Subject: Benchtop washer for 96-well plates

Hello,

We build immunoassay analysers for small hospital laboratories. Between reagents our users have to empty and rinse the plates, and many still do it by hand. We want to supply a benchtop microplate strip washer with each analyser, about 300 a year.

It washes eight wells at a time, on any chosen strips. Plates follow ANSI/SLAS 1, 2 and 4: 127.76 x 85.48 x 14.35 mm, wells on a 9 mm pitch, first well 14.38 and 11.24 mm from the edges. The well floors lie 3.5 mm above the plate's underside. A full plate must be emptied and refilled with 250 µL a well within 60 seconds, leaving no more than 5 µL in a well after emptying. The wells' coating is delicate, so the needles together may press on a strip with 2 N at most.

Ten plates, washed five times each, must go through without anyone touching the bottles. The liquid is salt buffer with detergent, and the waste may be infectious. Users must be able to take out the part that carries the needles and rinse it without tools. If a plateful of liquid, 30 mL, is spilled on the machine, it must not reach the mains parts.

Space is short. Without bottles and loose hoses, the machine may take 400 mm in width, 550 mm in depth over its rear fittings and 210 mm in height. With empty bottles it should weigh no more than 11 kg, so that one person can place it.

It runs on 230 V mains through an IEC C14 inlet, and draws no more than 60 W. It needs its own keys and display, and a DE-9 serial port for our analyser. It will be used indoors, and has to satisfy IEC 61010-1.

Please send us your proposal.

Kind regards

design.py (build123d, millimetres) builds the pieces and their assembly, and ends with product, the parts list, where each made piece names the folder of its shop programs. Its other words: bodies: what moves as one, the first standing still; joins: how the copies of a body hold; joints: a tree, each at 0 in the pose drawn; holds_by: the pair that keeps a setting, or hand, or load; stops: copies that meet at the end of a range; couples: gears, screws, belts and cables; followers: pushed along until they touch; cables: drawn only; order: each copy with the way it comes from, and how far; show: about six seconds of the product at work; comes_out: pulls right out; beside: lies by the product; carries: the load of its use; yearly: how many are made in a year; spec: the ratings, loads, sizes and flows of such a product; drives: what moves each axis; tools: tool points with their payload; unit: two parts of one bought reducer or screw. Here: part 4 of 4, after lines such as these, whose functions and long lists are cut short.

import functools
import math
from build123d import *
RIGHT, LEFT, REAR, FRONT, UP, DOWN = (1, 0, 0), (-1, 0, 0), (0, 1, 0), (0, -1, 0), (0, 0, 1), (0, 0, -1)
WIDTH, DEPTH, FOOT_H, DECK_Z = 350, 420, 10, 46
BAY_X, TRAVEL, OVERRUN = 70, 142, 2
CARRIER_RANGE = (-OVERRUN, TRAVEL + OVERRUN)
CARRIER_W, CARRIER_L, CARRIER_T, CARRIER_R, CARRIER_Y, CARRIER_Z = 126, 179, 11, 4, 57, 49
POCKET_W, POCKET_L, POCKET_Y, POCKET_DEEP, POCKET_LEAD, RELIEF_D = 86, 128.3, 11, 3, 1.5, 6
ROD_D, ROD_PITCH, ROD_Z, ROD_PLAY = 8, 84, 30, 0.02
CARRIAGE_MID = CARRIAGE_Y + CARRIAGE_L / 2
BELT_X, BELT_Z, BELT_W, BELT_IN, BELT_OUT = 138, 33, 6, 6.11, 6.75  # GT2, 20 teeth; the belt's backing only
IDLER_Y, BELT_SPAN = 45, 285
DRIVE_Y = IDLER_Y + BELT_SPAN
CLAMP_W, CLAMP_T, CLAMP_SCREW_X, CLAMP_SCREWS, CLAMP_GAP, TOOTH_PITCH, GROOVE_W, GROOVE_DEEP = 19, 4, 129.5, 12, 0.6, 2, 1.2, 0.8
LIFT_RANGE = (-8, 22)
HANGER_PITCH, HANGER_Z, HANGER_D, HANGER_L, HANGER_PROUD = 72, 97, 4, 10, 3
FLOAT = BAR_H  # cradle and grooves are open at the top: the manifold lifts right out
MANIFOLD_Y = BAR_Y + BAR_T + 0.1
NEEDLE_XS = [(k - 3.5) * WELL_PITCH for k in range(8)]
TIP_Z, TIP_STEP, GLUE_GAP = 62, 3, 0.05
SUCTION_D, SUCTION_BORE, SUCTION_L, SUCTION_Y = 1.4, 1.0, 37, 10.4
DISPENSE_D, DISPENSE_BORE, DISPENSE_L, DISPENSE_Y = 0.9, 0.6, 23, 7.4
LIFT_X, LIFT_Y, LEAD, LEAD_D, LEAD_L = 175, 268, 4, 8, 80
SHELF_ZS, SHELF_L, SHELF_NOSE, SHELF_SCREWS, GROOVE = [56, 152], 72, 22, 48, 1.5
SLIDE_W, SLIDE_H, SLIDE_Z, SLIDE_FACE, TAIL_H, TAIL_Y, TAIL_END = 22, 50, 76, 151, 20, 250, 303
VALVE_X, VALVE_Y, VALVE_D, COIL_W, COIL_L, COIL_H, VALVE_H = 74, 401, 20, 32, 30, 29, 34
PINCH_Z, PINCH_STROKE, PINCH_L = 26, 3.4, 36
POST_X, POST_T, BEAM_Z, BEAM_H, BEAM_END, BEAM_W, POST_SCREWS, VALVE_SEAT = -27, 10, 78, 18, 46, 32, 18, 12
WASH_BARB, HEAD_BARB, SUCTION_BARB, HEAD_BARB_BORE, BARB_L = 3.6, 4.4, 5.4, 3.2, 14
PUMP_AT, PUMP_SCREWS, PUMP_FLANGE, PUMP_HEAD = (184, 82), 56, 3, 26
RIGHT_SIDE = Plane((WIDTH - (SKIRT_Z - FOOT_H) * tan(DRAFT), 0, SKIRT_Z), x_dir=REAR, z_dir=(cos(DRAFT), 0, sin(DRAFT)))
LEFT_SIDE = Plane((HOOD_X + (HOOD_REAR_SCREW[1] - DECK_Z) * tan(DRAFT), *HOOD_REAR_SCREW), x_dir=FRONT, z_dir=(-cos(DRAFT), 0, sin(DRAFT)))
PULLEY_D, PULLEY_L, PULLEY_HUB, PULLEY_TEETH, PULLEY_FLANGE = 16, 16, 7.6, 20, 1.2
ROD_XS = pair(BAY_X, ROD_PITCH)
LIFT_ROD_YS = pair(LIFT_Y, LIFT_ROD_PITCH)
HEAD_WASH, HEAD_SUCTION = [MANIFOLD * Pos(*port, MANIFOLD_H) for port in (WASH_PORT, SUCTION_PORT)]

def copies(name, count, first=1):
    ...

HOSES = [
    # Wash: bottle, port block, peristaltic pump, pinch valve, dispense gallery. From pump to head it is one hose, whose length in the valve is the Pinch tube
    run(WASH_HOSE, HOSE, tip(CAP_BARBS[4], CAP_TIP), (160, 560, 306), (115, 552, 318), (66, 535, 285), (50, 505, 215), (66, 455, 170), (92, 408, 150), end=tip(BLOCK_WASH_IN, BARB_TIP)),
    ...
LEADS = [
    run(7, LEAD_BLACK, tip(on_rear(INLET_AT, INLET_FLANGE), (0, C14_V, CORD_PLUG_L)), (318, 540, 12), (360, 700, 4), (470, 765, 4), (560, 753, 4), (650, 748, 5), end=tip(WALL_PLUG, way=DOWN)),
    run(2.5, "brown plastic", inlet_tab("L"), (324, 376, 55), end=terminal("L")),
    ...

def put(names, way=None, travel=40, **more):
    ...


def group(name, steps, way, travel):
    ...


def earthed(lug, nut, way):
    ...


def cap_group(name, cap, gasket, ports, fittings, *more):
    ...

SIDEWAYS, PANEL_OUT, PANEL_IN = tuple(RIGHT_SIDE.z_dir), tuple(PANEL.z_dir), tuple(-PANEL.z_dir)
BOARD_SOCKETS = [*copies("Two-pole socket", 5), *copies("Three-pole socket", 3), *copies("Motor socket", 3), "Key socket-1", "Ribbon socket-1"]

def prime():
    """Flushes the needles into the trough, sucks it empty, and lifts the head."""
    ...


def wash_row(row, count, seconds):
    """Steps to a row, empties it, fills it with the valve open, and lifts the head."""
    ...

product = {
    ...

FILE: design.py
    # Low down, the needles reach into the carrier's way: the controller steps the carrier only with the head raised
    "joints": [
        {"name": "carrier", "type": "slide", "on": "frame", "moves": "carrier", "at": [ROD_XS[1], CARRIAGE_MID, ROD_Z], "axis": REAR, "range": CARRIER_RANGE},
        {"name": "drive pulley", "type": "hinge", "on": "frame", "moves": "drive pulley", "at": [BELT_X, DRIVE_Y, BELT_Z], "axis": RIGHT},
        {"name": "idler", "type": "hinge", "on": "frame", "moves": "idler", "at": [BELT_X, IDLER_Y, BELT_Z], "axis": RIGHT},
        {"name": "head", "type": "slide", "on": "frame", "moves": "head", "at": [LIFT_X, LIFT_ROD_YS[0], SLIDE_Z + SLIDE_H / 2], "axis": UP, "range": LIFT_RANGE},
        {"name": "lead screw", "type": "hinge", "on": "frame", "moves": "lead screw", "at": [LIFT_X, LIFT_Y, SHELF_ZS[0]], "axis": UP},
        # The wells' floors lift the manifold, and so does a finger under the needles: they never bear more than its weight. It is taken out by hand for cleaning
        {"name": "float", "type": "slide", "on": "head", "moves": "manifold", "at": [BAY_X, MANIFOLD_Y, HANGER_Z], "axis": UP, "range": [0, FLOAT], "holds_by": "load", "comes_out": True},
        {"name": "dispense", "type": "hinge", "on": "frame", "moves": "pump rotor", "at": [PUMP_AT[0], DEPTH, PUMP_AT[1]], "axis": REAR},
        {"name": "valve", "type": "slide", "on": "frame", "moves": "plunger", "at": [VALVE_X, VALVE_Y, BEAM_Z], "axis": UP, "range": [0, PINCH_STROKE]},
    ],
    "stops": [*[{"joint": "carrier", "at": at, "between": ["Carriage-1", buffer]} for at, buffer in zip(CARRIER_RANGE, ("Buffer-2", "Buffer-4"))],
              *[{"joint": "head", "at": at, "between": ["Lift slide-1", buffer]} for at, buffer in zip(LIFT_RANGE, copies("Lift buffer", 2))],
              {"joint": "float", "at": 0, "between": ["Hanger pin-1", "Head bar-1"]}],
    "followers": [{"joint": "float", "between": ["Suction needle-4", "Carrier-1"], "toward": -1}],  # for the head's last millimetre the manifold stands on the trough's floor
    "couples": [
        {"follows": "drive pulley", "drive": "carrier", "ratio": 360 / (PULLEY_TEETH * TOOTH_PITCH), "between": ["Drive pulley-1", "Belt clamp-1"], "belt": "Belt-1"},  # the clamp holds the belt's lower run
        {"follows": "idler", "drive": "drive pulley", "between": ["Idler pulley-1", "Drive pulley-1"], "belt": "Belt-1"},
        {"follows": "lead screw", "drive": "head", "ratio": -360 / LEAD, "between": ["Lead screw-1", "Lead nut-1"], "unit": True},
    ],
    "drives": [
        {"joint": "carrier", "by": ["Carrier motor-1", "Carrier motor shaft-1"], "rated": 25, "peak": 40, "speed": 100},
        {"joint": "head", "by": ["Lift motor-1", "Lead screw-1"], "rated": 15, "peak": 52, "speed": 40},  # at 0.15 A
        {"joint": "dispense", "by": ["Pump motor-1", "Pump rotor-1"], "rated": 0.3, "peak": 0.4, "speed": 1800},
        {"joint": "valve", "by": ["Valve coil-1", "Valve plunger-1"], "rated": 12, "peak": 12, "speed": 100},
    ],
    "tools": [{"on": "Carrier-1", "at": [BAY_X, CARRIER_Y + POCKET_Y + POCKET_L / 2, CARRIER_Z + CARRIER_T - POCKET_DEEP], "payload_kg": 0.15},
              {"on": "Suction needle-4", "at": [BAY_X + NEEDLE_XS[3], MANIFOLD_Y + SUCTION_Y, TIP_Z], "payload_kg": 0.01}],  # a filled plate; the liquid in the head
    # Mains 100-240 V, 0.7 A: cord, inlet with switch and T3.15 A fuse, brown and blue wires to the supply; earth to the base's stud, and on to the supply and the rear panel;
    #   a wire from the base's second stud earths the deck.
    # 24 V, 3.2 A from the supply, red and black wires to J1, fused at 3 A on the controller:
    #   pump, carrier and lift motors, 1 A a phase, but the lift's held to 0.15 A by a fixed resistor: drivers U3, U4, U5, four-core leads to J2, J3, J4; no brakes, no encoders;
    #   pinch valve, 0.17 A, halved once it is shut, to keep the PVC port block cool: Q1, J5, rear socket and outside lead; vacuum pump, 0.5 A: Q2, lead to J6.
    # 5 V, 1 A from the converter U1: processor, serial driver, buzzer and
    #   lift and carrier home sensors: inputs on J7, J8; wash and waste floats: rear sockets, inputs on J9, J10;
    #   serial port: J11; key board: lead to J12; display: ribbon to J13.
    # There is no stop button: a key cancels the run, the drivers' enable line rests at off whenever the watchdog resets, and the rear switch cuts everything.
    "cables": HOSES + LEADS,
    "order": [
        put("Base-1"),
        put(copies("Foot nut", 4), UP), put(copies("Floor nut", 5), DOWN), put(copies("Left flange nut", 2), RIGHT, 10), put(copies("Right flange nut", 4), tuple(-RIGHT_SIDE.z_dir), 10), put(copies("Rear flange nut", 4), FRONT, 10),
        put([*copies("Board standoff", 6), *copies("Tray standoff", 2), "Earth stud-1", "Bond stud-2"], DOWN),
        put(copies("Foot", 4), DOWN), put(copies("Foot screw", 4), DOWN), put(copies("Lead clip", 2), UP),
        put(copies("Tray washer", 2), UP), put("Spill tray-1", UP), put(copies("Tray screw", 2), UP),
        *group("carrier guide", [
            put("Carriage-1"), put(copies("Carriage bush", 2), FRONT), put("Carriage bush-3", REAR), put(copies("Carrier pin", 2), UP),
            put("Home flag-1", FRONT), put(copies("Flag screw", 2), FRONT), put(copies("Carrier rod", 2), REAR, 100),
            put(copies("Buffer", 2), FRONT), put(copies("Buffer", 2, 3), REAR),
            *group("front block", [put("Rod block-1"), put(copies("Foot pin", 2), DOWN), put("Home sensor-1", REAR), put(copies("Sensor screw", 2), REAR)], FRONT, 40),
            *group("rear block", [put("Rod block-2"), put(copies("Foot pin", 2, 3), DOWN)], REAR, 40),
            put(copies("Carrier rod set screw", 4), UP)], UP, 60),  # on the base, the left rod's screws are locked with the carriage run to each end in turn
        *group("carrier drive", [put("Motor plate-1"), put(copies("Foot pin", 2, 7), DOWN), put(["Carrier motor-1", "Carrier motor shaft-1"], RIGHT), put(copies("Motor screw", 4), LEFT),
                                 put("Drive pulley-1", LEFT), put("Pulley set screw-1", FRONT)], UP, 60),
        *group("lift", [
            put("Lift shelf-1"), put(["Lift motor-1", "Lead screw-1"], DOWN, 100), put(copies("Motor screw", 4, 5), UP),
            put(copies("Lift rod", 2), UP), put(copies("Lift rod set screw", 2), LEFT), put("Lift buffer-1", UP, 110),
            *group("slide", [put("Lift slide-1"), put(copies("Slide bush", 2), UP, 60), put("Slide bush-3", DOWN), put(copies("Bar pin", 2), LEFT),
                             put("Home flag-2", RIGHT), put(copies("Flag screw", 2, 3), RIGHT)], UP, 100),
            put("Lead nut-1", UP, 90), put(copies("Lead nut screw", 2), UP, 80), put("Lift buffer-2", UP), put("Lift shelf-2", UP),  # the nut is turned down its screw
            *group("lift frame", [put("Lift frame-1"), put(copies("Foot pin", 2, 5), DOWN), put("Home sensor-2", LEFT), put(copies("Sensor screw", 2, 3), LEFT)], RIGHT, 40),
            put(copies("Shelf screw", 4), RIGHT), put(copies("Lift rod set screw", 2, 3), LEFT),  # the rear rod's screws are locked with the slide run to each end in turn
            put("Lift brace-1", LEFT), put(copies("Brace end screw", 2), RIGHT), put("Splash shield-1", LEFT), put(copies("Shield screw", 2), LEFT)], UP, 60),
        # All three units stand on their pins, and are screwed down from below in one go
        put([*copies("Rod block screw", 4), *copies("Frame screw", 2), *copies("Brace foot screw", 3), *copies("Motor plate screw, thread lock", 2)], DOWN),
        *group("idler", [put("Idler bracket-1"), put("Idler nut-1", RIGHT), put(["Idler race-1", "Idler pulley-1"], LEFT), put("Idler screw-1", LEFT)], UP, 60),
        put("Belt-1", in_place="wound"), put(copies("Bracket screw", 2), UP),  # the endless belt is slipped over both pulleys
        put("Belt clamp-1", path=[[0, 0, 3], [25, 0, 0], [0, 0, 40]]), put(copies("Clamp screw", 2), UP),
        put(copies("Rubber mount", 4), UP), put(copies("Mount screw", 4), DOWN), put("Vacuum pump-1", UP, 160), put(copies("Vacuum pump screw", 4), UP, 80),
        put(copies("Supply spacer", 2), UP), put("Power supply-1", UP), put(copies("Supply washer", 2), DOWN), put(copies("Supply screw", 2), DOWN),
        *earthed(1, 1, UP), put("Earth lug-2", UP), *earthed(3, 2, UP), *earthed(5, 4, UP),
        *group("controller", [put("Controller-1"), put(BOARD_SOCKETS, UP)], UP, 60), put(copies("Board screw", 6), UP),
        *group("splash wall", [put("Splash wall-1"), put(copies("Wall nut", 2), FRONT, 10), put(copies("Wall grommet", 2), RIGHT, 10)], UP, 160),
        put(copies("Wall foot screw", 3), UP, 120),
        *group("rear panel", [
            put("Rear panel-1"), put(copies("Rear panel nut", 4), FRONT), put("Return nut-1", tuple(-LEFT_SIDE.z_dir), 10), put("Bond stud-1", REAR), *earthed(4, 3, FRONT),
            put(["Pump motor-1", "Pump head-1", "Pump rotor-1", "Pump cover-1"], REAR, 60),
            put(copies("Pump screw", 2), REAR), put("Mains inlet-1", REAR), put(copies("Inlet screw", 2), REAR), put("Serial socket-1", FRONT), put(copies("Jack screw", 2), REAR),
            put([*copies("Level socket", 2), "Valve socket-1", *copies("Bulkhead barb", 2)], REAR), put([*copies("Socket nut", 3), *copies("Bulkhead nut", 2)], FRONT)], REAR, 60),
        put([*copies("Rear panel screw", 3), *copies("Wall rear screw", 2)], REAR),
        *group("deck", [
            put("Deck-1"), put("Bond stud-3", REAR), *earthed(6, 5, FRONT), put(copies("Slot lip", 2), UP), put("Seam seal-1", DOWN),
            *group("port block", [put("Port block-1"), put(["Valve coil-1", "Valve head-1", "Valve plunger-1"], DOWN, 70), put(copies("Valve screw", 2), UP),
                                  put("Wash barb-2", UP), put(["Wash barb-3", "Waste barb-1"], REAR), put("Suction barb-2", FRONT), put("Pinch tube-1", REAR)], UP, 40),  # the tube is stretched into its slot from the side
            put(copies("Port block screw", 2), DOWN, 60)], UP, 170),
        put(copies("Deck side screw", 2), LEFT), put("Deck rear screw-1", REAR),

        *group("hood", [
            put("Hood-1"), *group("hood block", [put("Hood block-1"), put("Hood insert-1", DOWN)], DOWN, 40), put("Badge-1", UP),
            *group("control panel", [put("Panel plate-1"), put([*copies("Panel stud", 4), *copies("Panel standoff", 8)], PANEL_OUT), put("Overlay-1", PANEL_OUT),
                                     put("Display window-1", PANEL_IN), put(copies("Key", 4), PANEL_OUT)], PANEL_OUT, 40),
            put(copies("Panel washer", 4), PANEL_IN, 20), put(copies("Panel nut", 4), PANEL_IN, 20), put("Display-1", PANEL_IN, 20),
            *group("key board", [put("Key board-1"), put(copies("Key switch", 4), PANEL_OUT), put("Key socket-2", PANEL_IN)], PANEL_IN, 20),
            put(copies("Panel board screw", 8), PANEL_IN, 20)], UP, 180),
        put("Hood bottom screw-1", DOWN), put(copies("Hood side screw", 4), SIDEWAYS), put("Hood side screw-5", tuple(LEFT_SIDE.z_dir)),
        *group("carrier", [put("Carrier-1"), put(copies("Plate spring", 3), UP), put(copies("Spring screw", 3), UP)], UP, 140), put(copies("Carrier screw, thread lock", 2), UP),
        put("Head bar-1", LEFT, 160), put(copies("Bar screw", 2), LEFT, 160),
        *group("manifold", [put("Manifold-1"), put(copies("Hanger pin", 2), FRONT), put([*copies("Suction needle", 8), *copies("Dispense needle", 8)], DOWN),
                            put(copies("Plug seal", 2), LEFT), put(copies("Plug seal", 2, 3), RIGHT), put(copies("Gallery plug", 2), LEFT), put(copies("Gallery plug", 2, 3), RIGHT),
                            put(["Wash barb-1", "Suction barb-1"], UP)], UP, 130),
        put([*copies("Filter sleeve", 2), "Cord plug-1", *copies("Level plug", 2), "Valve plug-1"], REAR), put(["Vacuum filter-1", "Silencer-1"], REAR),
        put([*copies("Bottle", 2), "Waste bottle-1", "Wall plug-1"], UP, 260),
        *cap_group("trap cap", "Trap cap-1", "Cap gasket-1", (1, 2), copies("Bulkhead barb", 2, 3)),
        *cap_group("waste cap", "Bottle cap-1", "Cap gasket-2", (3, 4), copies("Bulkhead barb", 2, 5), put("Port gasket-6", DOWN, 60), put("Waste float-1", DOWN, 60), put("Bulkhead nut-8", UP)),
        *cap_group("wash cap", "Bottle cap-2", "Cap gasket-3", (5,), "Wash bulkhead-1", put("Port gasket-7", DOWN, 60), put("Wash float-1", DOWN, 60), put("Bulkhead nut-9", UP),
                   put("Dip tube-1", DOWN), put("Strainer-1", DOWN)),
    ],
    "show": [*prime(), *wash_row(0, 2, 0.5), *wash_row(11, 3, 1)],
    "carries": [{"on": ["Carrier-1"], "newtons": 10}],
    "beside": [*copies("Bottle", 2), "Waste bottle-1", "Wall plug-1"],
    "spec": {
        "grams": 9200,  # an estimate: 8 kg for the dry washer, and three empty bottles of 0.4 kg with their caps
        "volts": 230, "watts": 60,
        "flows": [
            {"of": "water", "bar": 1, "in": list((HEAD_WASH * Pos(0, 0, BARB_L - 1)).position), "out": [BAY_X + NEEDLE_XS[7], MANIFOLD_Y + DISPENSE_Y, TIP_Z + TIP_STEP + 1], "bore": 0.5},
            # Vacuum: the most that the pump draws, with the needles blocked. It runs all through a wash, and then holds some 15 mbar in the gallery, of which 4 lift the liquid
            {"of": "water", "bar": 0.5, "in": [BAY_X + NEEDLE_XS[0], MANIFOLD_Y + SUCTION_Y, TIP_Z + 1], "out": list((HEAD_SUCTION * Pos(0, 0, BARB_L - 1)).position), "bore": 0.9},
            {"of": "water", "bar": 1, "in": [VALVE_X, VALVE_Y + PINCH_L / 2 - 1, BEAM_Z + PINCH_Z], "out": [VALVE_X, VALVE_Y - PINCH_L / 2 + 1, BEAM_Z + PINCH_Z],
             "open": {"valve": 0}, "shut": {"valve": PINCH_STROKE}, "bore": 2.5},
        ],
    },
}
